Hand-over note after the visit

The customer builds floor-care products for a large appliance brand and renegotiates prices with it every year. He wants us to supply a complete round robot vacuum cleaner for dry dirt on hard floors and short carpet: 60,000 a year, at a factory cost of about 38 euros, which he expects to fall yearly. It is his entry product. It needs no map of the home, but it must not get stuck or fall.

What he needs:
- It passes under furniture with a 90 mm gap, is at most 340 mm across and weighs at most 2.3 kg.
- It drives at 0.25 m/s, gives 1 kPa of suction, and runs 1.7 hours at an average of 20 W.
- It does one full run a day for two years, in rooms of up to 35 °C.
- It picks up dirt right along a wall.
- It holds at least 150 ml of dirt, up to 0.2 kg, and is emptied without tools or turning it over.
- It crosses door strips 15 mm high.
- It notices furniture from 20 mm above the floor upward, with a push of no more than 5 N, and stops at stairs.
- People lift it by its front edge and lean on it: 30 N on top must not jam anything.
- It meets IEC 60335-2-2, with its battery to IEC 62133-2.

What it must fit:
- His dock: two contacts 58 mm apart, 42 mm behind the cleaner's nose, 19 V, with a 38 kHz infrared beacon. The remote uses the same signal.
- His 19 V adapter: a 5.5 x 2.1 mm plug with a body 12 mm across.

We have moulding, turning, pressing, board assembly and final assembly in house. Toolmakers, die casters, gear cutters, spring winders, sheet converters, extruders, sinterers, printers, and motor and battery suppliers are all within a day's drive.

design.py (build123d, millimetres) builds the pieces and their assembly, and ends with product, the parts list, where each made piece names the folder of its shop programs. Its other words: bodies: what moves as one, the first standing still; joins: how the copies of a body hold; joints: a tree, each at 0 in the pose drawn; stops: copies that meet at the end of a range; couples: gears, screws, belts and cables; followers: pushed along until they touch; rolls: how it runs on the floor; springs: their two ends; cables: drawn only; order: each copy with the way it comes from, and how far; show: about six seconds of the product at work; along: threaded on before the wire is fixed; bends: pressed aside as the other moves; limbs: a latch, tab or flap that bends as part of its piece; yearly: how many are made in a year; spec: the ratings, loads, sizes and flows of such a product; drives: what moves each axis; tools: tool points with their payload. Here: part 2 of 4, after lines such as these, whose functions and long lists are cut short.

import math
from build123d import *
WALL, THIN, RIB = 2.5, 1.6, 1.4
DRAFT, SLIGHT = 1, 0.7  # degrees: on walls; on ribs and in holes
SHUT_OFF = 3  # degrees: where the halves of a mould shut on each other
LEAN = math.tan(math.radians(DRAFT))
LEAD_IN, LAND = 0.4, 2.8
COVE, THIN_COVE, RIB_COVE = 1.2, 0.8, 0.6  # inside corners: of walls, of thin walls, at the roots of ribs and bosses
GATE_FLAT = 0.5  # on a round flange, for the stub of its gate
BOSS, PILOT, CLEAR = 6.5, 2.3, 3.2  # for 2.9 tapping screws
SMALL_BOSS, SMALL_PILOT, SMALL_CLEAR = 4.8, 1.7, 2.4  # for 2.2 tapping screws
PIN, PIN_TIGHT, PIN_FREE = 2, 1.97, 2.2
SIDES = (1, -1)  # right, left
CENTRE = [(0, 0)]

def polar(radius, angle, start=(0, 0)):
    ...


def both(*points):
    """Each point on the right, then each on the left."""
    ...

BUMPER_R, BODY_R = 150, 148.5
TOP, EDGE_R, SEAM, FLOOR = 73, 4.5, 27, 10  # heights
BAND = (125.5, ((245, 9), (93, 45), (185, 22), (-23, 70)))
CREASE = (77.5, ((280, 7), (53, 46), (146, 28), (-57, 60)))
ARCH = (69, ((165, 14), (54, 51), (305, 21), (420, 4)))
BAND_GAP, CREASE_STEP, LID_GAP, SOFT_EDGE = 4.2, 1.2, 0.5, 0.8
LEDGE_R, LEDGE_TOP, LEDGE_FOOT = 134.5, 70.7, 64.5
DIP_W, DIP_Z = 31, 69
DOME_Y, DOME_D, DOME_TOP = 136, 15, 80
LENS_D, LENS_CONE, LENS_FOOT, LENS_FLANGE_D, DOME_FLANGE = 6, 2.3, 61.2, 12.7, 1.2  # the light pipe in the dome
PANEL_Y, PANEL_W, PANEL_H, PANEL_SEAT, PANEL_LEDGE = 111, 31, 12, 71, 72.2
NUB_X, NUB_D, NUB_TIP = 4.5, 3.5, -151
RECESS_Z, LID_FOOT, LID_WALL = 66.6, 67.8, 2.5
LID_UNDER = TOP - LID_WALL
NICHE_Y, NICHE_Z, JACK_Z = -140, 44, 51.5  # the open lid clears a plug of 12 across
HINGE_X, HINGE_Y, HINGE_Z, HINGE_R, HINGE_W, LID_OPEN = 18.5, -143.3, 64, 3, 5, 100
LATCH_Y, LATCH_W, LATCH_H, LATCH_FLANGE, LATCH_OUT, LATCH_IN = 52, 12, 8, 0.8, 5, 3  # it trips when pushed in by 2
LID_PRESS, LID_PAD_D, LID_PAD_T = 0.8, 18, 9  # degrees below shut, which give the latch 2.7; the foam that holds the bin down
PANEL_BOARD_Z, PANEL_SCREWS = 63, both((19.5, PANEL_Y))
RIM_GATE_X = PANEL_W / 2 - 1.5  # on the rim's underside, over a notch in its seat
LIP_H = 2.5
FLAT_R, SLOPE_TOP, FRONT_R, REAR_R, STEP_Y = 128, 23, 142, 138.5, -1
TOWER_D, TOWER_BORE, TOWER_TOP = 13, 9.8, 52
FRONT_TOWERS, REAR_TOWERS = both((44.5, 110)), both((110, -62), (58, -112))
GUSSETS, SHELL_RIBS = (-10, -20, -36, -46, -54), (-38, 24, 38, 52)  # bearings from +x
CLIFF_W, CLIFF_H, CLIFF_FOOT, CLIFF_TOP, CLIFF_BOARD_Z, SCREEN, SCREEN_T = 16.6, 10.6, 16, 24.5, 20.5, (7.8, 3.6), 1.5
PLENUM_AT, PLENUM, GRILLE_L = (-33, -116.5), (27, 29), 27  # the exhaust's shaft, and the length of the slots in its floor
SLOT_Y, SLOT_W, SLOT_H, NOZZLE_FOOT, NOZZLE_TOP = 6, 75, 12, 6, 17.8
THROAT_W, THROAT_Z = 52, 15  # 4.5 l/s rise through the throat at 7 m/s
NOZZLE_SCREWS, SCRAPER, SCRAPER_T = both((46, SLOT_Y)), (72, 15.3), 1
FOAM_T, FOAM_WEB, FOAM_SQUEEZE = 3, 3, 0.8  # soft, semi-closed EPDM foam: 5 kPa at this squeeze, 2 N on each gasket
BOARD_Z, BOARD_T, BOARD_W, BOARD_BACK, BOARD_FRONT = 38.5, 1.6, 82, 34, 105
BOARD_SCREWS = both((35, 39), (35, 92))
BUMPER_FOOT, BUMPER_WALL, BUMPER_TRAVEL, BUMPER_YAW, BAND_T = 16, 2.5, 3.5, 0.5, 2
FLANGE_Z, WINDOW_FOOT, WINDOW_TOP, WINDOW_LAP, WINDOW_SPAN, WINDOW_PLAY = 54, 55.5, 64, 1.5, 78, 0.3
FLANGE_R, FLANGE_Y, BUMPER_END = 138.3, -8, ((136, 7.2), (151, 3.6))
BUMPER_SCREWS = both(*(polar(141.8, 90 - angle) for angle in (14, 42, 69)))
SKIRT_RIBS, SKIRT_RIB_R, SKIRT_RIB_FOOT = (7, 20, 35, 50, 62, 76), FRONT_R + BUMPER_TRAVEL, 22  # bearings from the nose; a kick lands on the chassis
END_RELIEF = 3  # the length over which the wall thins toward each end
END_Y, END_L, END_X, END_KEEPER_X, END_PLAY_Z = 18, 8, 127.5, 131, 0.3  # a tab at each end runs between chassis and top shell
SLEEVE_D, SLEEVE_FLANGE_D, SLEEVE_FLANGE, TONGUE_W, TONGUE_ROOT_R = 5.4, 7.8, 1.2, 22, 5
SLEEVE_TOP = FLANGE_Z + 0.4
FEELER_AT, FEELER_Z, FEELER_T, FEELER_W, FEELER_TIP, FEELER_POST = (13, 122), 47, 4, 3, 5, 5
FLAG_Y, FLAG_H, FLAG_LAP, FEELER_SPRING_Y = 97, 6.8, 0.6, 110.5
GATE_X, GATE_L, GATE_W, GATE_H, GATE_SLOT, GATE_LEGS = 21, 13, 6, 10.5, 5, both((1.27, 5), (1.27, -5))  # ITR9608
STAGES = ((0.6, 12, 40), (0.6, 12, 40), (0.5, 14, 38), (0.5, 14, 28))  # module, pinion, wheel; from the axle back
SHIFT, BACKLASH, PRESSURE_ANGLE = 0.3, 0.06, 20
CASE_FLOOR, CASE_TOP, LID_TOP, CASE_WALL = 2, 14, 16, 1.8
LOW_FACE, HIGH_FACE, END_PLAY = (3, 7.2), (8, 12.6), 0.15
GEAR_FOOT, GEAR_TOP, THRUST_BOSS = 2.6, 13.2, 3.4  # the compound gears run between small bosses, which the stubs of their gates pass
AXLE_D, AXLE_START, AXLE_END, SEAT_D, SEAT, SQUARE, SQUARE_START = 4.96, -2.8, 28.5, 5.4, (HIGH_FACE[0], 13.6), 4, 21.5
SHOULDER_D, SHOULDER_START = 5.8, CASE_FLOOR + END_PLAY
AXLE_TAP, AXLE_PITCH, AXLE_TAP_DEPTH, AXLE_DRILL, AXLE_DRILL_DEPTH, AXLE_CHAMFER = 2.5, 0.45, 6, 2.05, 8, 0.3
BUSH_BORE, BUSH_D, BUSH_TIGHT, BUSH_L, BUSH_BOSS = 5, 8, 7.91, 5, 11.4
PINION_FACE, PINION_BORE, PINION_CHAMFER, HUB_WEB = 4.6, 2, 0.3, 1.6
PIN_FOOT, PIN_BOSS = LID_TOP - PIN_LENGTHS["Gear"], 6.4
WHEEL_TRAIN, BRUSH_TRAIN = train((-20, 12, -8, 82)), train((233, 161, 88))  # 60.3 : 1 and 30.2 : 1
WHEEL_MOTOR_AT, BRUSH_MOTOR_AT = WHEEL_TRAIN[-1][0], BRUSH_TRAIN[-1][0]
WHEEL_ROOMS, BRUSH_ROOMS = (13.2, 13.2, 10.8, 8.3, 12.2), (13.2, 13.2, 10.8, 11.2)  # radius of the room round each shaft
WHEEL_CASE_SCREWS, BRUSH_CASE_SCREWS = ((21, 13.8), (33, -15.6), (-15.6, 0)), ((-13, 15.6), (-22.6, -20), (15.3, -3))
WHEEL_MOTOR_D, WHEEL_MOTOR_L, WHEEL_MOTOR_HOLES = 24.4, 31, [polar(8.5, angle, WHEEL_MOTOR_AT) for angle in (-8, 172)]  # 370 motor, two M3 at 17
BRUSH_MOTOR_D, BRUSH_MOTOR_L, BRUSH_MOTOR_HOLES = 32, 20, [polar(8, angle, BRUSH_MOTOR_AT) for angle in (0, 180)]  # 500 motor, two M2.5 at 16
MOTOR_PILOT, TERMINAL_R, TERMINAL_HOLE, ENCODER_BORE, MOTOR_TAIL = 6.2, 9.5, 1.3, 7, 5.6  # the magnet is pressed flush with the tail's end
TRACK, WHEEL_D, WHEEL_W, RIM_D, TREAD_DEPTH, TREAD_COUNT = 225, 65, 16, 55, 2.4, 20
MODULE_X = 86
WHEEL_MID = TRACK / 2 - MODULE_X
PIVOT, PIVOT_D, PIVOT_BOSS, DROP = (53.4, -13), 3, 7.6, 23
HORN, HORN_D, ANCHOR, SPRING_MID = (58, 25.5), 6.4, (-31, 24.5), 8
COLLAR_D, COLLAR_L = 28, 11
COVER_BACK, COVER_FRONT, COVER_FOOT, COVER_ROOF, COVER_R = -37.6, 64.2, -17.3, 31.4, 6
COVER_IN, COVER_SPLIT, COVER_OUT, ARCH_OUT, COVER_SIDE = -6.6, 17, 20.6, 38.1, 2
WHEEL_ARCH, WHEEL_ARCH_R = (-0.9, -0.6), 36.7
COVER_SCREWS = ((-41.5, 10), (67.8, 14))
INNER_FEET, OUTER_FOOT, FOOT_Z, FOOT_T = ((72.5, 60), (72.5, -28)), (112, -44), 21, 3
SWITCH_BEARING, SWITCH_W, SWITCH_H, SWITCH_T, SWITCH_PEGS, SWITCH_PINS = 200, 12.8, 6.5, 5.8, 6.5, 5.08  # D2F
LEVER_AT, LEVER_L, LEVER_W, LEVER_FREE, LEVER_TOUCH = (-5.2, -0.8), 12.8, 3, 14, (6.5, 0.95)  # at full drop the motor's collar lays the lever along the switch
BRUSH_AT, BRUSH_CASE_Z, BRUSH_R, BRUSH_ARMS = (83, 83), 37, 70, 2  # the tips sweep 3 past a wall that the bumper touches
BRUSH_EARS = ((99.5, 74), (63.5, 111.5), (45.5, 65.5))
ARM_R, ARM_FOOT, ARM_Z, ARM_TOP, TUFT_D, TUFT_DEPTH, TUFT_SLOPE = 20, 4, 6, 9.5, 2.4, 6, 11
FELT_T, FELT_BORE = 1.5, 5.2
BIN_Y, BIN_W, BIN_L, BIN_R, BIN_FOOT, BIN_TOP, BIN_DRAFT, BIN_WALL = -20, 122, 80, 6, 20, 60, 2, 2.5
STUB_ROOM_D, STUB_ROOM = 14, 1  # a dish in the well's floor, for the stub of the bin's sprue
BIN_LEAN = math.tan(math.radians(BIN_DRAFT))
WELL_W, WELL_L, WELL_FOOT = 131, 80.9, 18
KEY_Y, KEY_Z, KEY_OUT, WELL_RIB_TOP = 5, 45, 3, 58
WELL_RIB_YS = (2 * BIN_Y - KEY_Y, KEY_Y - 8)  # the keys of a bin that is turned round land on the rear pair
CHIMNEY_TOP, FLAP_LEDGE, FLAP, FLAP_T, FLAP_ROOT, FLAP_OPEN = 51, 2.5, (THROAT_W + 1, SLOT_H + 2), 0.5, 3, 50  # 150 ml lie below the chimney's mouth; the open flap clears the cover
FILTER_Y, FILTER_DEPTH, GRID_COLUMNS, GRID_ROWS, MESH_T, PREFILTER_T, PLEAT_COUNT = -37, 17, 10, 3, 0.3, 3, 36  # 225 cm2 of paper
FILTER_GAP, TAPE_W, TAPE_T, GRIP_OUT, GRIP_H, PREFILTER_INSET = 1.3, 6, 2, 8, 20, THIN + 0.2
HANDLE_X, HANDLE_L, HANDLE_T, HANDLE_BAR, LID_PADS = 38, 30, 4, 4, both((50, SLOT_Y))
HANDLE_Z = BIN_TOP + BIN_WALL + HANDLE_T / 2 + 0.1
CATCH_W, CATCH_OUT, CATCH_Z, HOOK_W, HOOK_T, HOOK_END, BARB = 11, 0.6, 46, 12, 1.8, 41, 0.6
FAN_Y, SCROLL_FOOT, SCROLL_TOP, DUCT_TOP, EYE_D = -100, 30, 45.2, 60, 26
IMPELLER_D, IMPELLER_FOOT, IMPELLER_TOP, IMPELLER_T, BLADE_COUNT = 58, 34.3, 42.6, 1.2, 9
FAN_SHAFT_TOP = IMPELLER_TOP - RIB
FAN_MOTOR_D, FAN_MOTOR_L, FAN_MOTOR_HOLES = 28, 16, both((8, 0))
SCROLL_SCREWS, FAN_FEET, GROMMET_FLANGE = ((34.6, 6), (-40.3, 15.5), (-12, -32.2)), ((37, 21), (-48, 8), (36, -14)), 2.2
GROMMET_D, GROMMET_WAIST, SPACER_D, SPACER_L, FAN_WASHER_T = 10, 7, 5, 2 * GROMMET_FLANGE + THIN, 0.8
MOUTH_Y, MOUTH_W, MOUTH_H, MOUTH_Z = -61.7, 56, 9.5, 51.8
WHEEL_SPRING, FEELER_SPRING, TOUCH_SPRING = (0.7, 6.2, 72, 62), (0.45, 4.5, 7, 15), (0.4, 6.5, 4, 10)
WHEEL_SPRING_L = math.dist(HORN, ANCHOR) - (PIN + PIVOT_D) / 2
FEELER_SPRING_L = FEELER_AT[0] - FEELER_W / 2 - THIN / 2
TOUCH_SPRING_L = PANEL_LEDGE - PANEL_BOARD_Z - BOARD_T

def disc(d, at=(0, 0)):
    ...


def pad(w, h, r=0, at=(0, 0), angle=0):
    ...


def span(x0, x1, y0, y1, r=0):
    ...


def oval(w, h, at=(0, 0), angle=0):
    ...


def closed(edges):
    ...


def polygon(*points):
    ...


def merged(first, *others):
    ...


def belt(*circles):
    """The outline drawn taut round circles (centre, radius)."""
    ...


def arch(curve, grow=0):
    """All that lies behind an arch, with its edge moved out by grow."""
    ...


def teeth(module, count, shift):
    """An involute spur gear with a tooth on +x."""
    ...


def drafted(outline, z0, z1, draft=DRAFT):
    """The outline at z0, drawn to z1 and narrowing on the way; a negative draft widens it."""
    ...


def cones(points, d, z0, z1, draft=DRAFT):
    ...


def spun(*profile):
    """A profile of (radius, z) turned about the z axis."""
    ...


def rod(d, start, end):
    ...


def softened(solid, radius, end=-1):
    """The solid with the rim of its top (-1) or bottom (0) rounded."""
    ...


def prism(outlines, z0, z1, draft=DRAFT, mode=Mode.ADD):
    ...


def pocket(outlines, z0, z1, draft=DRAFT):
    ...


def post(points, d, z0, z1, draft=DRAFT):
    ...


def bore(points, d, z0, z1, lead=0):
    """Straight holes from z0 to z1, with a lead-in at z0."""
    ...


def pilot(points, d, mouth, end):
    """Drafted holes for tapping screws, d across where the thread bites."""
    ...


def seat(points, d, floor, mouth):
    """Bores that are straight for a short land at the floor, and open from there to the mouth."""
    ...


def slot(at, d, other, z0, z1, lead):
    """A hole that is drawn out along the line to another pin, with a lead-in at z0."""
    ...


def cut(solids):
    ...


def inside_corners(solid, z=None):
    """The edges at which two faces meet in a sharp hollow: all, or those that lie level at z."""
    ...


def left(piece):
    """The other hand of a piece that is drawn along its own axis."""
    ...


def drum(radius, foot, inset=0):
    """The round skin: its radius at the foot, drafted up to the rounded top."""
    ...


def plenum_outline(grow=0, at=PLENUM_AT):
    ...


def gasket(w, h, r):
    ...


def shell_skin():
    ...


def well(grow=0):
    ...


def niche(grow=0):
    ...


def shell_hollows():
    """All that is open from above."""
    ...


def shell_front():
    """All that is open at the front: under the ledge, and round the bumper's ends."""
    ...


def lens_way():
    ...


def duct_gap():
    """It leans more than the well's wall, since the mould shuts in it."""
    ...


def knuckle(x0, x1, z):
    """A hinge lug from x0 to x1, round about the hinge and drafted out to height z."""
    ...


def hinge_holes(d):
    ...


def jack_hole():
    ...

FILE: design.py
def make_top_shell():
    under, recess_under = TOP - WALL, RECESS_Z - WALL
    within = drum(BODY_R, SEAM, WALL / 2)
    high_bosses, low_bosses = FRONT_TOWERS, REAR_TOWERS
    with BuildPart() as part:
        add(shell_skin())
        cut(drum(BODY_R, SEAM, WALL) & drafted(arch(BAND, -BAND_GAP - WALL), TOP, SEAM, -DRAFT))
        cut(cones(CENTRE, 2 * (LEDGE_R - 2), LEDGE_TOP - 2.2, LEDGE_FOOT, -DRAFT))
        cut(shell_front())
        pocket(disc(2 * (BODY_R - 1.15)) & span(-BUMPER_R, BUMPER_R, -BUMPER_R, STEP_Y - 4.5), SEAM, SEAM + LIP_H + 0.2, 0)
        # The wall follows each step of the top
        add(within & drafted(arch(CREASE, 2), under + 0.2, under - CREASE_STEP, 0))
        add(within & drafted(arch(ARCH, LID_GAP + 2), under, recess_under))
        add(within & niche(WALL))
        add(well(WALL))
        post([(0, BIN_Y)], STUB_ROOM_D + 2, WELL_FOOT, WELL_FOOT - STUB_ROOM, 60)
        prism(disc(2 * LEDGE_R - 2) & span(-DIP_W / 2 - 2, DIP_W / 2 + 2, BAND[0] - BAND_GAP - WALL, BUMPER_R), LEDGE_TOP - 1, DIP_Z - 2)
        prism(oval(PANEL_W + 3, PANEL_H + 3, (0, PANEL_Y)), under, PANEL_SEAT - THIN, 0)
        # Ribs under the deck
        field = drafted(arch(BAND, -BAND_GAP - 1) - arch(ARCH, LID_GAP + 1), under - 6, under, 0) & within
        add([drafted(pad(BODY_R - 60, RIB, 0, polar(BODY_R / 2 + 30, angle), angle), under, under - 5) & field for bearing in SHELL_RIBS for angle in (bearing, 180 - bearing)])
        # Bosses
        post(high_bosses, BOSS + 1.1, under, SLEEVE_TOP)
        post(low_bosses[::2], BOSS + 0.7, under - CREASE_STEP, TOWER_TOP)
        post(low_bosses[1::2], BOSS + 0.5, recess_under, TOWER_TOP)
        fillet(inside_corners(part.part, recess_under), COVE)
        post(PANEL_SCREWS, SMALL_BOSS + 0.2, under, PANEL_BOARD_Z + BOARD_T)
        prism(pad(LATCH_W + 3.2, LATCH_H + 3.2, THIN, (0, LATCH_Y)), recess_under, recess_under - 3, 0)
        # Keepers over the bumper's ends
        prism([pad(2, END_L, 0, at) for at in both((END_KEEPER_X, END_Y))], LEDGE_TOP - 1, FLANGE_Z + END_PLAY_Z, SLIGHT)
        cut(shell_hollows())
        # Ribs that centre the bin in its well
        ribs = [drafted(span(side * (BIN_W / 2 - 4), side * (WELL_W / 2 + 0.5), y - WALL / 2, y + WALL / 2), BIN_FOOT, WELL_RIB_TOP, SLIGHT) for side in SIDES for y in WELL_RIB_YS]
        add([rib - drafted(bin_outline(-0.3), BIN_TOP, BIN_FOOT, BIN_DRAFT) for rib in ribs])
        # Hinge forks in the niche
        lugs = [(side * (HINGE_X + way * (HINGE_W / 2 + 0.15)), side * (HINGE_X + way * (HINGE_W / 2 + 3))) for side in SIDES for way in SIDES]
        add([knuckle(x0, x1, NICHE_Z) for x0, x1 in lugs])
        prism([span(x0, x1, HINGE_Y, NICHE_Y + 1) for x0, x1 in lugs], NICHE_Z, HINGE_Z + 2, SLIGHT)
        cut(hinge_holes(PIN_TIGHT) + [jack_hole()])
        # Openings and holes
        cut(duct_gap())
        pocket([pad(THROAT_W + 2 * FOAM_WEB + 1, SLOT_H + 2 * FOAM_WEB + 1, 4.5, (0, SLOT_Y)), *(disc(5.4, at) for at in NOZZLE_SCREWS)], WELL_FOOT, BIN_FOOT)
        cut(lens_way())
        pocket(merged(oval(PANEL_W - 5, PANEL_H - 4, (0, PANEL_Y)), oval(2 * RIM_GATE_X + 2, 2, (0, PANEL_Y))), PANEL_SEAT, PANEL_SEAT - THIN, 0)
        pocket(pad(LATCH_W + 0.1, LATCH_H + 0.1, 0, (0, LATCH_Y)), recess_under - 3, RECESS_Z, -SLIGHT)
        pilot(high_bosses, PILOT, SLEEVE_TOP, under)
        pilot(low_bosses[::2], PILOT, TOWER_TOP, under - CREASE_STEP)
        pilot(low_bosses[1::2], PILOT, TOWER_TOP, recess_under)
        pilot(PANEL_SCREWS, SMALL_PILOT, PANEL_BOARD_Z + BOARD_T, under)
    return part.part


def lid_skin():
    return (drum(BODY_R, SEAM) & softened(drafted(arch(ARCH), TOP, LID_FOOT, -DRAFT), LID_GAP)).solid()


def make_lid():
    with BuildPart() as part:
        add(lid_skin())
        cut(drum(BODY_R, SEAM, LID_WALL) & drafted(arch(ARCH, -THIN), LID_FOOT, TOP))
        # Thin ribs; they and the skirt rise toward the apex, so that the shut lid can be pressed to trip its latch
        ribs = merged(*(span(x - 0.55, x + 0.55, -105, 30) for x in (-HINGE_X, HINGE_X, -65, 65)), *(pad(150, 1.1, 0, (0, y)) for y in (-105, -60, 20)))
        prism(ribs, LID_UNDER, LID_UNDER - 2.5, 0)
        apex = RECESS_Z + (ARCH[0] - HINGE_Y) * math.tan(math.radians(LID_PRESS))
        relief = polygon((HINGE_Y, LID_FOOT), (ARCH[0] + 1, LID_FOOT), (ARCH[0] + 1, apex))
        cut(Solid.extrude(Plane.YZ.offset(-BUMPER_R) * relief, (2 * BUMPER_R, 0, 0)))
        # Deeper ribs ahead of the knuckles, and the seats of the pads and the strike
        prism([span(x - RIB / 2, x + RIB / 2, HINGE_Y, -104.7) for side in SIDES for x in (side * HINGE_X - 1.7, side * HINGE_X + 1.7)], LID_UNDER, LID_UNDER - 3.2, SLIGHT)
        prism([disc(d + 2.4, at) - disc(d + 0.2, at) for d, at in ((10, (0, LATCH_Y)), *((LID_PAD_D, at) for at in LID_PADS))], LID_UNDER, LID_UNDER - 0.8, 0)
        add([knuckle(side * (HINGE_X - HINGE_W / 2), side * (HINGE_X + HINGE_W / 2), LID_UNDER) & drum(BODY_R, SEAM, 1) for side in SIDES])
        cut(hinge_holes(PIN_FREE))
    return part.part


def make_lid_pad():
    with BuildPart() as part:
        post(CENTRE, LID_PAD_D, 0, LID_PAD_T, 0)
    return part.part


def make_panel_rim():
    with BuildPart() as part:
        prism(oval(PANEL_W, PANEL_H), PANEL_SEAT, TOP + 0.3, 0)
        pocket(oval(PANEL_W - 2.1, PANEL_H - 2.1), TOP + 0.3, PANEL_LEDGE, 0)
        pocket(oval(PANEL_W - 5, PANEL_H - 4), PANEL_LEDGE, PANEL_SEAT, 0)
    return part.part


def make_panel_window():
    with BuildPart() as part:
        add(softened(drafted(oval(PANEL_W - 2.2, PANEL_H - 2.2), PANEL_LEDGE, TOP + 0.6, 0), 0.3))
    return part.part


def make_socket_plug():
    """Keeps dust out of the 5.5 x 2.1 charging socket; its tip stands out behind."""
    tip = NICHE_Y - 2 - NUB_TIP + 0.2
    with BuildPart() as part:
        post(CENTRE, 9.4, 0, 1.4, 0)
        add(softened(drafted(disc(NUB_D + 0.3), 1.4, tip), NUB_D / 2 - 0.3))
        post(CENTRE, 6, 0, -4, 3)
        bore(CENTRE, 2.6, -4, 0)
    return part.part


# ================================================================ Bumper
def bumper_ring(z0, z1, outer, inner):
    """A band of the bumper's cone between two depths under its face."""
    r = lambda z, depth: BUMPER_R - (z - BUMPER_FOOT) * LEAN - depth
    return spun((r(z0, inner), z0), (r(z0, outer), z0), (r(z1, outer), z1), (r(z1, inner), z1))


def front_half(grow=0):
    (x0, y0), (x1, y1) = BUMPER_END
    return polygon(*[(side * x, y + grow) for side in SIDES for x, y in ((x0, y0), (x1, y1), (x1, BUMPER_R + 5))[::side]])


def window_sector(grow):
    (x, y), far = polar(BUMPER_R + 10, 90 - WINDOW_SPAN), BUMPER_R + 10
    return polygon((0, -grow), (x, y - grow), (x, far), (-x, far), (-x, y - grow))


def bumper_skin():
    ahead = disc(2 * BUMPER_R + 20) - arch(BAND)
    return (drum(BUMPER_R, BUMPER_FOOT) & softened(drafted(ahead, TOP, WINDOW_FOOT, -DRAFT), SOFT_EDGE)).solid()


def bumper_inside(top, foot, radius):
    """The room inside the wall. It leans more at the wall's ends and behind them, where the mould shuts"""
    outline = disc(2 * (BUMPER_R - BUMPER_WALL - (top - BUMPER_FOOT) * LEAN))
    room, relief = (softened(drafted(outline, top, foot, -draft), radius) for draft in (DRAFT, SHUT_OFF))
    return [room, relief - drafted(front_half(END_RELIEF), top, foot)]


def band_inside():
    return bumper_inside(TOP - BAND_T, WINDOW_FOOT, EDGE_R - BUMPER_WALL)


def window_wedge(top, grow=0):
    """The sector that the window takes; its ends lean in from its foot."""
    return drafted(window_sector(grow), WINDOW_FOOT, top, SHUT_OFF)


def make_bumper():
    under = TOP - BAND_T
    with BuildPart() as part:
        add(bumper_skin())
        cut(band_inside())
        # Notch and rebate for the window
        cut((bumper_ring(WINDOW_FOOT, WINDOW_TOP, -1, 3) + bumper_ring(WINDOW_TOP, WINDOW_TOP + WINDOW_LAP + 0.1, 1.05, 3)) & window_wedge(TOP, WINDOW_PLAY))
        post(BUMPER_SCREWS, SMALL_BOSS + 0.4, under, FLANGE_Z + BOARD_T)
        pilot(BUMPER_SCREWS, SMALL_PILOT, FLANGE_Z + BOARD_T, under - 0.5)
        bore([(0, DOME_Y)], DOME_D + 0.1, under, TOP)
    return part.part


def make_bumper_window():
    with BuildPart() as part:
        add(bumper_ring(WINDOW_FOOT, WINDOW_TOP, 0, BUMPER_WALL))
        add(bumper_ring(WINDOW_TOP, WINDOW_TOP + WINDOW_LAP, 1.15, BUMPER_WALL))
        face = BUMPER_R - (WINDOW_FOOT - BUMPER_FOOT) * LEAN
        prism(disc(2 * (face - 1.15)) - disc(2 * (face - BUMPER_WALL)), WINDOW_FOOT, FLANGE_Z, 0)
        add(window_wedge(TOP) + window_wedge(FLANGE_Z), mode=Mode.INTERSECT)
    return part.part


def skirt_skin():
    return (drafted(disc(2 * BUMPER_R), BUMPER_FOOT, WINDOW_FOOT) & drafted(front_half(), BUMPER_FOOT, WINDOW_FOOT, SLIGHT)).solid()


def skirt_inside():
    return bumper_inside(TOWER_TOP, BUMPER_FOOT, COVE)


def flange_opening():
    (x, y), r = FRONT_TOWERS[0], TONGUE_W / 2
    tongues = [belt(((side * x, y), r), ((side * x, y + 24), r + 1)) for side in SIDES]
    tabs = [span(side * END_X, side * BUMPER_R, END_Y - END_L / 2 - 1, END_Y + END_L / 2 + BUMPER_TRAVEL + 1, 2) for side in SIDES]
    opening = disc(2 * FLANGE_R, (0, FLANGE_Y)).cut(*tongues, *tabs).face()
    return opening.fillet_2d(TONGUE_ROOT_R, [corner for corner in opening.vertices() if corner.Y > y + r / 2])


def make_bumper_skirt():
    with BuildPart() as part:
        add(skirt_skin())
        cut(skirt_inside())
        cut(skirt_hollows())
        depth = BUMPER_R - BUMPER_WALL + 0.6 - SKIRT_RIB_R
        prism([pad(depth, CASE_WALL, 0, polar(SKIRT_RIB_R + depth / 2, 90 + side * bearing), 90 + side * bearing) for side in SIDES for bearing in SKIRT_RIBS], TOWER_TOP, SKIRT_RIB_FOOT, SLIGHT)
        # Slots that set the travel
        for lead, top, draft in ((0, FLANGE_Z, 0), (2 * LEAD_IN, TOWER_TOP + LEAD_IN, 45)):
            pocket([oval(SLEEVE_D + BUMPER_TRAVEL + lead, SLEEVE_D + 0.4 + lead, (x, y + BUMPER_TRAVEL / 2), 90) for x, y in FRONT_TOWERS], TOWER_TOP, top, draft)
        bore(BUMPER_SCREWS, SMALL_CLEAR, TOWER_TOP, FLANGE_Z)
    return part.part


def skirt_hollows():
    rim = BUMPER_R - (FLANGE_Z - BUMPER_FOOT) * LEAN - 1.08
    return [drafted(disc(2 * rim), FLANGE_Z, WINDOW_FOOT, 0), drafted(flange_opening(), TOWER_TOP, FLANGE_Z, 0)]


def make_dome():
    under = TOP - BAND_T
    with BuildPart() as part:
        post(CENTRE, DOME_D + 1.6, under - DOME_FLANGE, under, 0)
        add(softened(drafted(disc(DOME_D), under, DOME_TOP), 2))
        cut(softened(drafted(disc(DOME_D - 2 * THIN), under, DOME_TOP - RIB), 0.6))
        bore(CENTRE, LENS_FLANGE_D + 0.1, under - DOME_FLANGE, under)
    return part.part


def make_dome_lens():
    """A clear rod: the conical hollow in its top reflects a level beam from any side totally, down to the receiver."""
    under, top = TOP - BAND_T, DOME_TOP - RIB - 0.3
    with BuildPart() as part:
        prism(disc(LENS_FLANGE_D) & span(-DOME_D, LENS_FLANGE_D / 2 - GATE_FLAT, -DOME_D, DOME_D), under - DOME_FLANGE, under, 0)  # with a flat for the gate
        post(CENTRE, LENS_D, under, top)
        post(CENTRE, LENS_D, under - DOME_FLANGE, LENS_FOOT)
        cut(spun((0, top), (LENS_CONE, top), (0, top - LENS_CONE)))
    return part.part


def make_sleeve():
    shoulder = TOWER_TOP - WALL
    with BuildPart() as part:
        prism(disc(SLEEVE_FLANGE_D) & span(-TOWER_D, SLEEVE_FLANGE_D / 2 - GATE_FLAT, -TOWER_D, TOWER_D), shoulder - SLEEVE_FLANGE, shoulder, 0)
        post(CENTRE, SLEEVE_D + 0.05, shoulder, SLEEVE_TOP, SLIGHT)
        chamfer(part.edges().group_by(Axis.Z)[-1], LEAD_IN)
        bore(CENTRE, CLEAR, shoulder - SLEEVE_FLANGE, SLEEVE_TOP)
    return part.part


def make_bumper_arm():
    """Alike on both faces, so that one mould serves both sides."""
    x, y = FEELER_AT
    wall = BUMPER_R - BUMPER_WALL - (FEELER_Z - BUMPER_FOOT) * LEAN
    tip = polar(wall - FEELER_TIP / 2 - 0.02, 64, (-x, -y))
    tail, half = FLAG_Y - y, FEELER_W / 2
    outline = merged(disc(FEELER_POST + 4), belt(((0, 0), half + 0.5), (tip, half)), disc(FEELER_TIP, tip), span(-half, half, tail - 0.7, 0))
    with BuildPart() as part:
        for way in SIDES:
            prism(outline, 0, way * FEELER_T / 2)
            prism(span(0, GATE_X - x + FLAG_LAP, tail - 0.7, tail + 0.7), 0, way * FLAG_H / 2)  # the flag in the gate's beam
        add(rod(FEELER_SPRING[1] - 2 * FEELER_SPRING[0] - 0.4, (0, FEELER_SPRING_Y - y, 0), (-half - 2.5, FEELER_SPRING_Y - y, 0)))
        bore(CENTRE, FEELER_POST + 0.2, -FEELER_T / 2, FEELER_T / 2)
    return part.part


# ================================================================ Gears and their cases
def compound_gear(wheel_stage, wheel_face, pinion_stage, pinion_face):
    (module, _, count), (small_module, small_count, _) = wheel_stage, pinion_stage
    low, high = wheel_face
    with BuildPart() as part:
        prism(teeth(module, count, -SHIFT), low, high, 0)
        inner = small_module * (small_count + 3) + 0.6
        rim = module * (count - 3.1) - 3
        if rim > inner + 3:
            for start, end in ((low, low + 1.2), (high, high - 1.2)):
                pocket(disc(rim) - disc(inner), start, end, 0)
        prism(teeth(small_module, small_count, SHIFT), *pinion_face, 0)
        post(CENTRE, 4.4, GEAR_FOOT, GEAR_TOP, 0)
        bore(CENTRE, PIN + 0.15, CASE_FLOOR, CASE_TOP)
    return part.part


def make_first_gear():
    return compound_gear(STAGES[3], LOW_FACE, STAGES[2], (LOW_FACE[1], GEAR_TOP))


def make_second_gear():
    return compound_gear(STAGES[2], HIGH_FACE, STAGES[1], (GEAR_FOOT, HIGH_FACE[0]))


def make_third_gear():
    return compound_gear(STAGES[1], LOW_FACE, STAGES[0], (LOW_FACE[1], GEAR_TOP))


def make_output_gear():
    module, _, count = STAGES[0]
    low, high = HIGH_FACE
    with BuildPart() as part:
        prism(teeth(module, count, -SHIFT), low, high, 0)
        for start, end in ((low, low + 1.3), (high, high - 1.3)):
            pocket(disc(module * (count - 3.1) - 3.4) - disc(10), start, end, 0)
        post(CENTRE, 10, high, CASE_TOP - END_PLAY, 0)
        bore(CENTRE, SEAT_D - 0.08, low, CASE_TOP - END_PLAY, 0.2)
    return part.part


def make_pinion():
    """Pressed on until the ram meets the end of the motor's shaft."""
    module, count, _ = STAGES[3]
    with BuildPart() as part:
        prism(teeth(module, count, SHIFT), 0, PINION_FACE, 0)
        bore(CENTRE, PINION_BORE, 0, PINION_FACE, PINION_CHAMFER)
    return part.part


def make_axle():
    """The gear sits on a knurl, against the shoulder; the two locate the axle between its bushes. Wheel or brush sits on the square."""
    r, knurl, shoulder, c = AXLE_D / 2, SEAT_D / 2, SHOULDER_D / 2, AXLE_CHAMFER
    middle = (r, SHOULDER_START), (shoulder, SHOULDER_START), (shoulder, SEAT[0]), (knurl, SEAT[0]), (knurl, SEAT[1] - c), (r, SEAT[1])
    with BuildPart() as part:
        add(spun((0, AXLE_START), (r - c, AXLE_START), (r, AXLE_START + c), *middle, (r, AXLE_END - c), (r - c, AXLE_END), (0, AXLE_END)))
        pocket(disc(2 * AXLE_D) - pad(SQUARE, SQUARE), AXLE_END, SQUARE_START, 0)
        bore(CENTRE, AXLE_TAP, AXLE_END, AXLE_END - AXLE_TAP_DEPTH)
        bore(CENTRE, AXLE_DRILL, AXLE_END, AXLE_END - AXLE_DRILL_DEPTH)
    return part.part


def gear_room(shafts, rooms, grow=0):
    return belt(*((at, r + grow) for (at, _), r in zip(shafts, rooms)))


def pin_seats(points, mouth=CASE_FLOOR):
    """Blind seats in the floor of a case, which stop their pins."""
    post(points, PIN_BOSS, 0, PIN_FOOT - 1.2)
    bore(points, PIN_TIGHT, mouth, PIN_FOOT, 0.3)


def gear_case(shafts, rooms, screws, motor_holes, motor_screw, ears=()):
    """Features that the wheel's and the brush's case share."""
    lugs = [disc(SMALL_BOSS, at) for at in screws]
    prism(merged(gear_room(shafts, rooms, CASE_WALL), *lugs), CASE_FLOOR, 0, 0)
    prism(merged(gear_room(shafts, rooms, CASE_WALL), *lugs) - gear_room(shafts, rooms).cut(*lugs), CASE_FLOOR, CASE_TOP, SLIGHT)
    fillet(inside_corners(solid(), CASE_FLOOR), THIN_COVE)
    prism(merged(gear_room(shafts, rooms, CASE_WALL), *lugs, *ears), CASE_FLOOR, 0, 0)
    post(CENTRE, BUSH_BOSS, 0, CASE_FLOOR - BUSH_L - 1)
    seat(CENTRE, BUSH_TIGHT, CASE_FLOOR - BUSH_L, CASE_FLOOR)
    pins, thrust = [at for at, _ in shafts[1:-1]], GEAR_FOOT - END_PLAY
    post(pins, THRUST_BOSS, thrust, CASE_FLOOR, -DRAFT)
    pin_seats(pins[:-1], thrust)
    bore(pins[-1:], PIN_TIGHT, thrust, 0, 0.3)  # this pin stops on the motor's face
    bore([shafts[-1][0]], MOTOR_PILOT + 0.1, 0, CASE_FLOOR)
    bore(motor_holes, motor_screw + 0.3, 0, CASE_FLOOR)
    pilot(screws, SMALL_PILOT, CASE_TOP, CASE_FLOOR)


def gear_lid(shafts, rooms, screws, ears=()):
    """Features that the wheel's and the brush's lid share; the lip laps the case to keep the grease in."""
    prism(merged(gear_room(shafts, rooms, CASE_WALL), *(disc(SMALL_BOSS, at) for at in screws), *ears), CASE_TOP, LID_TOP, 0)
    prism((gear_room(shafts, rooms) - gear_room(shafts, rooms, -1.1)).cut(*(disc(SMALL_BOSS + 1.5, at) for at in (*screws, PIVOT))), CASE_TOP, CASE_TOP - 0.7, 0)
    post(CENTRE, BUSH_BOSS, LID_TOP, CASE_TOP + BUSH_L + 1)
    seat(CENTRE, BUSH_TIGHT, CASE_TOP + BUSH_L, CASE_TOP)
    bore(CENTRE, BUSH_BORE + 0.6, CASE_TOP, CASE_TOP + BUSH_L + 1)
    pins, thrust = [at for at, _ in shafts[1:-1]], GEAR_TOP + END_PLAY
    post(pins, THRUST_BOSS, thrust, CASE_TOP, -DRAFT)
    bore(pins, PIN + 0.1, thrust, LID_TOP, 0.3)
    bore(screws, SMALL_CLEAR, CASE_TOP, LID_TOP)


def arm_ears():
    return [belt((WHEEL_MOTOR_AT, 10), (HORN, HORN_D / 2)), belt((WHEEL_TRAIN[3][0], 8), (WHEEL_MOTOR_AT, 12), (PIVOT, PIVOT_BOSS / 2))]


def make_wheel_case():
    with BuildPart() as part:
        gear_case(WHEEL_TRAIN, WHEEL_ROOMS, WHEEL_CASE_SCREWS, WHEEL_MOTOR_HOLES, 3, arm_ears())
        motor_room = softened(drafted(disc(WHEEL_MOTOR_D + 0.3, WHEEL_MOTOR_AT), 0, -COLLAR_L, -SLIGHT), THIN_COVE)
        add(drafted(disc(COLLAR_D, WHEEL_MOTOR_AT), 0, -COLLAR_L, SLIGHT) - motor_room)
        prism(belt((PIVOT, PIVOT_BOSS / 2), (polar(4.4, 140, PIVOT), 0.8)), CASE_FLOOR, CASE_TOP, SLIGHT)
        post([PIVOT], PIVOT_BOSS, 0, COVER_IN + COVER_SIDE + 0.2)
        seat([PIVOT], PIVOT_D + 0.15, 0, COVER_IN)
        cut(cones([PIVOT], PIVOT_D + 0.3, 0, CASE_TOP, -SLIGHT))
        pin_seats([HORN])
    return part.part


def make_wheel_lid():
    with BuildPart() as part:
        gear_lid(WHEEL_TRAIN, WHEEL_ROOMS, WHEEL_CASE_SCREWS, arm_ears())
        post([PIVOT], PIVOT_BOSS, LID_TOP, COVER_OUT - COVER_SIDE - 0.2)
        seat([PIVOT], PIVOT_D + 0.15, CASE_TOP, COVER_OUT)
        slot(HORN, PIN + 0.05, WHEEL_TRAIN[2][0], CASE_TOP, LID_TOP, 0.3)  # the gears' pins locate the lid
    return part.part


def make_brush_case():
    with BuildPart() as part:
        gear_case(BRUSH_TRAIN, BRUSH_ROOMS, BRUSH_CASE_SCREWS, BRUSH_MOTOR_HOLES, 2.5)
    return part.part


def make_brush_lid():
    ears = [(x - BRUSH_AT[0], BRUSH_AT[1] - y) for x, y in BRUSH_EARS]
    nearest = lambda ear: min((at for at, _ in BRUSH_TRAIN), key=lambda at: math.dist(at, ear))
    with BuildPart() as part:
        gear_lid(BRUSH_TRAIN, BRUSH_ROOMS, BRUSH_CASE_SCREWS, [belt((ear, 3), (nearest(ear), 5)) for ear in ears])
        bore(ears, SMALL_CLEAR, CASE_TOP, LID_TOP)
    return part.part


def make_wheel_case_left():
    return left(make_wheel_case())


def make_wheel_lid_left():
    return left(make_wheel_lid())


def make_brush_case_left():
    return left(make_brush_case())


def make_brush_lid_left():
    return left(make_brush_lid())


# ================================================================ Wheel and its cover
def swung(at, angle):
    """Where a point of the arm lies when the wheel has dropped by that angle."""
    x, y = at[0] - PIVOT[0], at[1] - PIVOT[1]
    return polar(math.hypot(x, y), math.degrees(math.atan2(y, x)) + angle, PIVOT)


def switch_place():
    """The middle of the drop switch's top, with its +y toward the motor's collar."""
    z = COVER_IN - SWITCH_T / 2
    reach = COLLAR_D / 2 + (z + LEVER_W / 2) * math.tan(math.radians(SLIGHT))
    return Pos(*polar(reach, SWITCH_BEARING, swung(WHEEL_MOTOR_AT, DROP)), z) * Rot(0, 0, SWITCH_BEARING + 90) * Pos(-LEVER_TOUCH[0], -LEVER_TOUCH[1])


def on_switch(x, y):
    return tuple((switch_place() * Pos(x, y)).position)[:2]


def switch_keeper():
    """The screw beside the drop switch, whose washer keeps it on its pegs."""
    return on_switch(-(SWITCH_W + SMALL_BOSS) / 2, -SWITCH_H / 2)


def cover_box(inset=0, open_by=0):
    foot = COVER_FOOT - open_by
    return merged(span(COVER_BACK + inset, COVER_FRONT - inset, foot, COVER_ROOF - inset, COVER_R - inset), span(COVER_BACK + inset, COVER_FRONT - inset, foot, 0))


def wheel_arch(inset=0, open_by=0):
    (x, y), r, foot = WHEEL_ARCH, WHEEL_ARCH_R - inset, COVER_FOOT - open_by
    corners = [(x - r, y), (x - r, foot), (x + r, foot), (x + r, y)]
    return closed([Edge.make_three_point_arc(corners[-1], (x, y + r), corners[0]), *map(Edge.make_line, corners, corners[1:])])


def cover_lugs():
    return [belt((at, SMALL_BOSS / 2), ((wall, at[1]), SMALL_BOSS / 2 - 1.5)) for at, wall in zip(COVER_SCREWS, (COVER_BACK + 0.6, COVER_FRONT - 0.6))]


def foot(at, root, reach):
    """A slotted foot for an upright screw, from the wall at root out to reach."""
    (x, y), v = at, FOOT_Z - WHEEL_D / 2
    way = math.copysign(1, reach - root)
    plate = drafted(span(y - 3.7, y + 3.7 + (x > MODULE_X) * 3.6, v - 0.06, v + FOOT_T + 0.06), root, reach, SLIGHT)
    slot = Plane.XZ.offset(1 - v) * belt(((y, x - MODULE_X), CLEAR / 2), ((y, x - MODULE_X + way * 12), CLEAR / 2 + 0.2))
    return plate - Solid.extrude(slot, (0, FOOT_T + 2, 0))


def above_foot(side):
    """A cover's open foot rises from the joint toward its side wall, since the mould shuts there."""
    return drafted(span(2 * COVER_BACK, 2 * COVER_FRONT, COVER_FOOT, 2 * COVER_ROOF), COVER_SPLIT, side, SHUT_OFF)


def inner_cover_skin():
    return drafted(cover_box(), COVER_SPLIT, COVER_IN) & above_foot(COVER_IN)


def make_inner_cover():
    floor = COVER_IN + COVER_SIDE
    pegs = [on_switch(way * SWITCH_PEGS / 2, -5) for way in SIDES]
    with BuildPart() as part:
        add(inner_cover_skin())
        add(drafted(wheel_arch(), COVER_SPLIT, COVER_SPLIT - THIN) & above_foot(COVER_IN))
        prism(cover_lugs(), COVER_SPLIT, COVER_SPLIT - 7)
        cut(softened(drafted(cover_box(THIN, 5), COVER_SPLIT, floor), THIN_COVE, 0))
        # The rib carries the robot on the arm; the window's end stops the drop
        prism(span(-1.1, 1.1, WHEEL_ROOMS[0] + CASE_WALL + 0.17, COVER_ROOF - 1), floor, 4)
        path = [(swung(WHEEL_MOTOR_AT, angle), COLLAR_D / 2 + play) for angle, play in ((0, 0.5), (DROP / 2, 0.5), (DROP, -0.03))]
        pocket(belt(*path), COVER_IN, floor, 0)
        post([ANCHOR], 7, floor, 3)
        post(pegs, 1.9, COVER_IN, COVER_IN - LAND, 0)
        post([switch_keeper()], SMALL_BOSS - 0.1, COVER_IN, COVER_IN - SWITCH_T, SLIGHT)
        pilot([switch_keeper()], SMALL_PILOT, COVER_IN - SWITCH_T, COVER_IN + 0.8)
        add([foot(at, COVER_IN + 1, at[0] - MODULE_X - 4) for at in INNER_FEET])
        bore([PIVOT], PIVOT_D - 0.04, floor, COVER_IN)
        bore([ANCHOR], PIVOT_D - 0.04, 3, COVER_IN, LEAD_IN)
        pilot(COVER_SCREWS, SMALL_PILOT, COVER_SPLIT, COVER_SPLIT - 7)
    return part.part


def outer_cover_skin():
    return (softened(drafted(wheel_arch(), COVER_SPLIT, ARCH_OUT), 0.8) + drafted(cover_box(), COVER_SPLIT, COVER_OUT)) & above_foot(ARCH_OUT)

def make_outer_cover():
    with BuildPart() as part:
        add(outer_cover_skin())
        prism(cover_lugs(), COVER_SPLIT, COVER_SPLIT + 2, 0)
        add(foot(OUTER_FOOT, COVER_SPLIT, OUTER_FOOT[0] - MODULE_X + 4))
        cut(softened(drafted(wheel_arch(THIN, 5), COVER_SPLIT, ARCH_OUT - THIN), THIN_COVE))
        pocket(cover_box(THIN, 5), COVER_SPLIT, COVER_OUT - COVER_SIDE, 0)
        # It slips off its pins, to free the wheel: the pivot locates it, and the spring's anchor only clocks it
        bore([PIVOT], PIVOT_D + 0.05, COVER_OUT - COVER_SIDE, COVER_OUT, 0.3)
        slot(ANCHOR, PIVOT_D + 0.05, PIVOT, COVER_OUT - COVER_SIDE, COVER_OUT, 0.3)
        bore(COVER_SCREWS, SMALL_CLEAR, COVER_SPLIT, COVER_SPLIT + 2)
    return part.part


def make_inner_cover_left():
    return left(make_inner_cover())


def make_outer_cover_left():
    return left(make_outer_cover())


def square_socket(mouth, end):
    """The seat on the axle's square, with the hole for its screw."""
    way = math.copysign(1, end - mouth)
    pocket(pad(SQUARE + 0.16, SQUARE + 0.16, 0.3), mouth, end, SLIGHT)
    bore(CENTRE, AXLE_TAP + 0.2, end, end + way * HUB_WEB)


def make_wheel_hub():
    half, web = WHEEL_W / 2, 0.9
    mouth, end = SQUARE_START - WHEEL_MID + 0.2, AXLE_END - WHEEL_MID
    with BuildPart() as part:
        for way in SIDES:
            post(CENTRE, RIM_D, 0, way * half)
            cut(cones(CENTRE, RIM_D - 4.2, way * half, way * web))
        prism(disc(16) - disc(BUSH_BOSS + 1.4), -web, -half)  # overlaps the bush's boss, against hair
        post(CENTRE, 9, -web, mouth)
        post(CENTRE, 9.6, web, end + HUB_WEB)
        fillet(inside_corners(part.part, web) + inside_corners(part.part, -web), THIN_COVE)
        prism([pad(RIM_D / 2 - 6, RIB, 0, polar(RIM_D / 4 + 1.5, angle), angle) for angle in range(0, 360, 60)], web, half - 3)
        square_socket(mouth, end)
    return part.part


def make_tyre():
    step = 360 / TREAD_COUNT
    with BuildPart() as part:
        for way in SIDES:
            post(CENTRE, WHEEL_D, 0, way * WHEEL_W / 2)
            cut(cones(CENTRE, RIM_D, 0, way * WHEEL_W / 2))
        for way in SIDES:
            grooves = [step * (k + 0.5 + way / 4) for k in range(TREAD_COUNT)]
            pocket([pad(2 * TREAD_DEPTH, 3.6, 0, polar(WHEEL_D / 2, angle), angle) for angle in grooves], way * WHEEL_W / 2, way * 0.6)
    return part.part


# ================================================================ Side brush
def tuft_places():
    return [Rot(0, 0, 360 * k / BRUSH_ARMS) * Pos(ARM_R, 0, ARM_Z) * Rot(0, 90 + TUFT_SLOPE, 0) for k in range(BRUSH_ARMS)]


def make_brush_hub(drilled=True):
    mouth, end = BRUSH_CASE_Z - SQUARE_START - 0.2, BRUSH_CASE_Z - AXLE_END
    foot, top = ARM_FOOT, ARM_TOP
    arms = [pad(ARM_R - 4, 4.2, 0, polar(ARM_R / 2 + 2, 360 * k / BRUSH_ARMS), 360 * k / BRUSH_ARMS) for k in range(BRUSH_ARMS)]
    with BuildPart() as part:
        prism(merged(disc(19), *arms), top, foot)
        post(CENTRE, 9, top, mouth)
        pocket((disc(16) - disc(9.4)).cut(*arms), foot, top - THIN)
        cut(cones(CENTRE, 6.2, foot, end - HUB_WEB))
        square_socket(mouth, end)
        if drilled:
            cut([place * rod(TUFT_D, (0, 0, 1), (0, 0, -TUFT_DEPTH)) for place in tuft_places()])
    return part.part


def make_felt_washer():
    with BuildPart() as part:
        prism(disc(BUSH_BOSS) - disc(FELT_BORE), 0, FELT_T, 0)
    return part.part


# ================================================================ Dust bin
def bin_outline(inset=0):
    return pad(BIN_W - 2 * inset, BIN_L - 2 * inset, BIN_R - inset, (0, BIN_Y))


def bin_skin():
    return softened(drafted(bin_outline(), BIN_TOP, BIN_FOOT, BIN_DRAFT), 1.5, 0)


def bin_hollow():
    return drafted(pad(THROAT_W, SLOT_H, 1, (0, SLOT_Y)), BIN_FOOT, CHIMNEY_TOP - BIN_WALL)


def bin_outlet():
    back = BIN_Y - BIN_L / 2
    return Solid.extrude(Plane.XZ.offset(-back - BIN_WALL - 1) * pad(MOUTH_W, MOUTH_H, 2, (0, MOUTH_Z)), (0, -30, 0))


def make_bin():
    floor, inner = BIN_FOOT + BIN_WALL, BIN_W / 2 - BIN_WALL
    room = softened(drafted(bin_outline(BIN_WALL), BIN_TOP, floor, BIN_DRAFT), 0.8, 0)
    with BuildPart() as part:
        add(bin_skin())
        cut(room)
        # Chimney, with a ledge for the flap
        prism(pad(THROAT_W + 2 * THIN, SLOT_H + 2 * THIN, 1 + THIN, (0, SLOT_Y)), floor, CHIMNEY_TOP)
        cut(bin_hollow())
        pocket(pad(THROAT_W - 2, SLOT_H - FLAP_LEDGE - 1.2, 1, (0, SLOT_Y - FLAP_LEDGE / 2)), CHIMNEY_TOP, CHIMNEY_TOP - BIN_WALL, 0)
        # Guides of the filter, catches for the cover, and the keys that let the bin in one way only
        guides = [span(side * (inner - 5.2), side * BIN_W, *ends) for side in SIDES for ends in ((FILTER_Y + 0.1, FILTER_Y + 2.2), (FILTER_Y - FILTER_DEPTH - 0.1, -BIN_L))]
        add([drafted(guide, floor - 1, BIN_TOP - 4, SLIGHT) & drafted(bin_outline(BIN_WALL / 2), BIN_TOP, floor - 1, BIN_DRAFT) for guide in guides])
        prism([span(side * (inner + 1), side * (BIN_W / 2 + CATCH_OUT), BIN_Y - CATCH_W / 2, BIN_Y + CATCH_W / 2) for side in SIDES], BIN_TOP, CATCH_Z, SLIGHT)
        prism([span(side * (inner + 1), side * (BIN_W / 2 + KEY_OUT), KEY_Y - 1, KEY_Y + 1) for side in SIDES], BIN_TOP, KEY_Z, SLIGHT)
        cut(bin_outlet())
    return part.part


def hook_taper(inner):
    """Hooks and windows narrow alike toward the barbs: the mould shuts on the windows' sides and inner face."""
    return drafted(span(inner, BIN_W, BIN_Y - HOOK_W / 2, BIN_Y + HOOK_W / 2), BIN_TOP + BIN_WALL, HOOK_END, SHUT_OFF)


def hook_windows():
    x = BIN_W / 2 + CATCH_OUT + 0.13
    window = drafted(span(0, x, -BIN_L, BIN_L), BIN_TOP + BIN_WALL, CATCH_Z - 0.15, SLIGHT) & hook_taper(x - 2)
    return [window, window.mirror(Plane.YZ)]


def handle_holes(d, x0, x1):
    return [rod(d, (side * x0, BIN_Y, HANDLE_Z), (side * x1, BIN_Y, HANDLE_Z)) for side in SIDES]


def make_bin_cover():
    top, x = BIN_TOP + BIN_WALL, BIN_W / 2 + CATCH_OUT + 0.1
    tip = BIN_W / 2 + CATCH_OUT - (BIN_TOP - CATCH_Z) * math.tan(math.radians(SLIGHT)) - BARB
    hook = polygon((tip, BIN_TOP), (x + HOOK_T, BIN_TOP), (x + 1, HOOK_END), (x, HOOK_END), (tip, CATCH_Z - 0.8))  # its end stands off the bin, for a finger
    hook = Solid.extrude(Plane.XZ.offset(-BIN_Y - CATCH_W) * hook, (0, -2 * CATCH_W, 0)) & hook_taper(0)
    with BuildPart() as part:
        prism(merged(bin_outline(), pad(2 * (x + HOOK_T), CATCH_W + 7, 1, (0, BIN_Y))), BIN_TOP, top, 0)
        prism(bin_outline(BIN_WALL + 0.15) - bin_outline(BIN_WALL + 1.45), BIN_TOP, BIN_TOP - 2.5, BIN_DRAFT)
        pocket(span(-BIN_W, BIN_W, FILTER_Y + 0.3, FILTER_Y - FILTER_DEPTH - 0.3), BIN_TOP - 2.5, BIN_TOP, 0)
        add([hook, hook.mirror(Plane.YZ)])
        cut(hook_windows())
        prism([pad(3, 8, 1, (side * (HANDLE_X + 1.7), BIN_Y)) for side in SIDES], top, HANDLE_Z + 2.8)
        cut(handle_holes(PIN + 0.15, HANDLE_X, BIN_W))
    return part.part


def make_bin_handle():
    """A bail that lies flat on the cover."""
    half = HANDLE_T / 2
    bail = pad(2 * HANDLE_X, 2 * HANDLE_L, 12, (0, BIN_Y)) - pad(2 * (HANDLE_X - HANDLE_BAR), 2 * (HANDLE_L - HANDLE_BAR), 12 - HANDLE_BAR, (0, BIN_Y))
    with BuildPart() as part:
        for way in SIDES:
            prism(bail & span(-BIN_W, BIN_W, BIN_Y, BIN_L), HANDLE_Z, HANDLE_Z + way * half)
        add(handle_holes(HANDLE_T, HANDLE_X - HANDLE_BAR, HANDLE_X))
        cut(handle_holes(PIN_TIGHT, HANDLE_X - HANDLE_BAR, HANDLE_X))
    return part.part


def make_flap():
    with BuildPart() as part:
        prism(pad(*FLAP, 2), 0, FLAP_T, 0)
    return part.part


def filter_corners(inset):
    """The bin's section, seen from behind, about its middle, less the gap that the seal fills."""
    half = (BIN_TOP - BIN_FOOT - BIN_WALL) / 2 - FILTER_GAP - inset
    middle = BIN_W / 2 - BIN_WALL - (BIN_TOP - BIN_FOOT - BIN_WALL) / 2 * BIN_LEAN - FILTER_GAP - inset
    foot, top = middle - half * BIN_LEAN, middle + half * BIN_LEAN
    return (-foot, -half), (foot, -half), (top, half), (-top, half)


def filter_outline(inset):
    face = polygon(*filter_corners(inset))
    return face.fillet_2d(1, face.vertices())


def make_filter_frame():
    w, h = BIN_W - 16, BIN_TOP - BIN_FOOT - 10
    with BuildPart() as part:
        prism(filter_outline(0), FILTER_DEPTH, 0, SLIGHT)
        pocket(filter_outline(THIN), FILTER_DEPTH, RIB, SLIGHT)
        cells = GridLocations(w / GRID_COLUMNS, h / GRID_ROWS, GRID_COLUMNS, GRID_ROWS).local_locations
        pocket([cell * pad(w / GRID_COLUMNS - RIB, h / GRID_ROWS - RIB, 1) for cell in cells], 0, RIB, 0)
        # A hood to pull it out by; turned round, the frame stands on it
        half, top = w / GRID_COLUMNS + RIB / 2, filter_corners(0.2)[2][1]
        prism(span(-half, half, top - GRIP_H, top) - span(RIB - half, half - RIB, -h, top - THIN), 0, -GRIP_OUT, SLIGHT)
    return part.part


def make_prefilter():
    with BuildPart() as part:
        prism(filter_outline(PREFILTER_INSET), 0, PREFILTER_T, 0)
    return part.part


# ================================================================ Fan
def volute(grow=0):
    """Three arcs that widen from the tongue, and a flare that ends over the exhaust's shaft."""
    r, (x, y), (w, h) = IMPELLER_D / 2 + 2 + grow, PLENUM_AT, PLENUM
    tongue, end = x + w / 2 - 0.5 + grow, y - FAN_Y - h / 2 - grow
    start = (tongue, -math.sqrt(r**2 - tongue**2))
    side, front, outer = (r, 0), (-3, r + 3), (-r - 11, -5)
    arcs = [(start, (0, -r), side), (side, polar(r + 3, 45, (-3, 0)), front), (front, polar(r + 8, 135, (-3, -5)), outer)]
    corners = [outer, (x - w / 2 - grow, end), (tongue, end), start]
    return closed([*(Edge.make_three_point_arc(*arc) for arc in arcs), *map(Edge.make_line, corners, corners[1:])])


def scroll_lugs():
    return [belt((at, SMALL_BOSS / 2 + 0.1), (tuple(v * 0.9 for v in at), 1.5)) for at in SCROLL_SCREWS]


def make_scroll():
    floor, shaft = SCROLL_FOOT + THIN, (PLENUM_AT[0], PLENUM_AT[1] - FAN_Y)
    feet = [belt((at, 5.5), (tuple(v * 0.7 for v in at), 7)) for at in FAN_FEET]
    room = volute()
    room = room.fillet_2d(COVE, [corner for corner in room.vertices() if corner.X < -IMPELLER_D / 2 or corner.Y < -IMPELLER_D / 2])
    with BuildPart() as part:
        prism(merged(volute(CASE_WALL), *scroll_lugs(), *feet, plenum_outline(FOAM_WEB, shaft)), SCROLL_FOOT, floor, 0)
        prism(merged(volute(CASE_WALL), *scroll_lugs()), floor, SCROLL_TOP)
        cut(softened(drafted(room, floor, SCROLL_TOP, -DRAFT), THIN_COVE, 0))
        pocket((volute(-0.3) & plenum_outline(-0.1, shaft)) - disc(IMPELLER_D + 5), SCROLL_FOOT, floor + THIN_COVE, 0)  # the outlet
        pilot(SCROLL_SCREWS, SMALL_PILOT, SCROLL_TOP, floor)
        bore(FAN_FEET, GROMMET_WAIST, SCROLL_FOOT, floor)
        bore(CENTRE, MOTOR_PILOT + 0.1, SCROLL_FOOT, floor)
        bore(FAN_MOTOR_HOLES, 2.8, SCROLL_FOOT, floor)
    return part.part


def duct_plan(inset=0, open_by=0):
    front = MOUTH_Y - FAN_Y - THIN + open_by
    wide = MOUTH_W / 2 + THIN
    return (belt(((0, 0), EYE_D / 2 + 4 - inset), *(((side * (wide - 6), y), 6 - inset) for side in SIDES for y in (26, 60))) & span(-BIN_W, BIN_W, -BIN_L, front)).face()


def make_scroll_cover():
    top, front = SCROLL_TOP + THIN, MOUTH_Y - FAN_Y - THIN - 0.2
    with BuildPart() as part:
        prism(merged(volute(CASE_WALL), *scroll_lugs(), duct_plan(-0.2, -0.2)), SCROLL_TOP, top, 0)
        prism((duct_plan(THIN + 0.1) - duct_plan(THIN + 1.2, 1)) & span(-BIN_W, BIN_W, -BIN_L, front - 6), top, top + 1, 0)  # locates the duct
        bore(CENTRE, EYE_D, SCROLL_TOP, top)
        bore(SCROLL_SCREWS, SMALL_CLEAR, SCROLL_TOP, top)
    return part.part


def duct_mouth():
    return Solid.extrude(Plane.XZ.offset(FAN_Y - MOUTH_Y + THIN + 0.5) * pad(MOUTH_W - 0.4, MOUTH_H, 2, (0, MOUTH_Z)), (0, 30, 0))


def make_duct():
    foot, face, half = SCROLL_TOP + THIN, MOUTH_Y - FAN_Y, MOUTH_W / 2 + FOAM_WEB
    with BuildPart() as part:
        add(softened(drafted(duct_plan(0, 1), foot, DUCT_TOP), 0.5))
        # The flange leans as the bin's wall does, so that the gasket is squeezed evenly
        prism(span(-half, half, face - THIN - 0.5, face), foot, MOUTH_Z + MOUTH_H / 2 + FOAM_WEB, BIN_DRAFT)
        prism(span(-half, half, face - THIN, face), foot, MOUTH_Z - MOUTH_H / 2 - FOAM_WEB, SLIGHT)
        cut(softened(drafted(duct_plan(THIN), foot, DUCT_TOP - THIN), THIN_COVE))
        cut(duct_mouth())
    return part.part


def make_outlet_gasket():
    return gasket(MOUTH_W, MOUTH_H, 2)


def make_exhaust_gasket():
    return gasket(*PLENUM, 1)


def make_impeller():
    back = IMPELLER_FOOT + IMPELLER_T
    with BuildPart() as part:
        post(CENTRE, IMPELLER_D + 2 * RIB_COVE, IMPELLER_FOOT, back, 0)
        with BuildSketch(mode=Mode.PRIVATE) as blades:
            path = Edge.make_three_point_arc(polar(EYE_D / 2, 0), polar(IMPELLER_D * 0.36, -34), polar(IMPELLER_D / 2 - 1, -62))
            with PolarLocations(0, BLADE_COUNT):
                SlotArc(path, IMPELLER_T + 0.1)
        prism(blades.sketch, back, IMPELLER_TOP)
        post(CENTRE, 6, back, IMPELLER_TOP)
        fillet(inside_corners(part.part, back), RIB_COVE)
        prism(disc(IMPELLER_D), IMPELLER_FOOT, IMPELLER_TOP, 0, Mode.INTERSECT)
        bore(CENTRE, PINION_BORE - 0.01, IMPELLER_FOOT, FAN_SHAFT_TOP, 0.3)  # blind: the shaft's end sets its height
    return part.part


def make_shroud():
    top = IMPELLER_TOP + IMPELLER_T
    with BuildPart() as part:
        post(CENTRE, IMPELLER_D, IMPELLER_TOP, top, 0)
        post(CENTRE, EYE_D - 1.2, top, SCROLL_TOP + 0.8, 0)  # runs inside the cover's eye
        post(CENTRE, EYE_D - IMPELLER_T - 0.2, IMPELLER_TOP, IMPELLER_TOP - 0.8, 0)  # centres it between the blades
        cut(cones(CENTRE, EYE_D - 3.6, IMPELLER_TOP - 0.8, SCROLL_TOP + 0.8))
    return part.part


# ================================================================ Springs and boards
def coil(sizes, length):
    wire, outside = sizes[:2]
    with BuildPart() as part:
        prism(disc(outside) - disc(outside - 2 * wire), 0, length, 0)
    return part.part


def make_wheel_spring():
    return coil(WHEEL_SPRING, WHEEL_SPRING_L)


def make_bumper_spring():
    return coil(FEELER_SPRING, FEELER_SPRING_L)


def make_touch_spring():
    return coil(TOUCH_SPRING, TOUCH_SPRING_L)


def board(outline, holes=(), d=SMALL_CLEAR, thickness=BOARD_T):
    with BuildPart() as part:
        prism(outline.cut(*(disc(d, at) for at in holes)) if holes else outline, 0, thickness, 0)
    return part.part


def make_main_board():
    legs = [disc(0.8, (side * GATE_X + x, FLAG_Y + y)) for side in SIDES for x, y in GATE_LEGS]
    return board(span(-BOARD_W / 2, BOARD_W / 2, BOARD_BACK, BOARD_FRONT, 5).cut(*legs), BOARD_SCREWS)


def make_bumper_board():
    return board((disc(2 * (BUMPER_R - 3.7)) - disc(2 * FLANGE_R, (0, FLANGE_Y))) & span(-BUMPER_R, BUMPER_R, BUMPER_END[0][1], BUMPER_R), BUMPER_SCREWS)


def make_panel_board():
    return board(span(-24, 36, PANEL_Y - 8, PANEL_Y + 6, 2), PANEL_SCREWS)


def make_cliff_board():
    return board(pad(CLIFF_W - 2.5, CLIFF_H - 2.5, 0.6), thickness=1)


def make_encoder_board():
    outline = merged(disc(WHEEL_MOTOR_D), span(-8.5, 8.5, 0, 19, 1.5)) - disc(ENCODER_BORE)
    return board(outline, both((TERMINAL_R, 0)), TERMINAL_HOLE)


# ================================================================ Bought parts
def tapping_screw(d, length):
    head, high = {2.2: (4.2, 1.8), 2.9: (5.5, 2.4)}[d]
    return spun((0, -length), (d / 10, -length), (d / 2, 0.8 * d - length), (d / 2, 0), (head / 2, 0), (head / 2, 0.58 * high), (head / 3, high), (0, high))
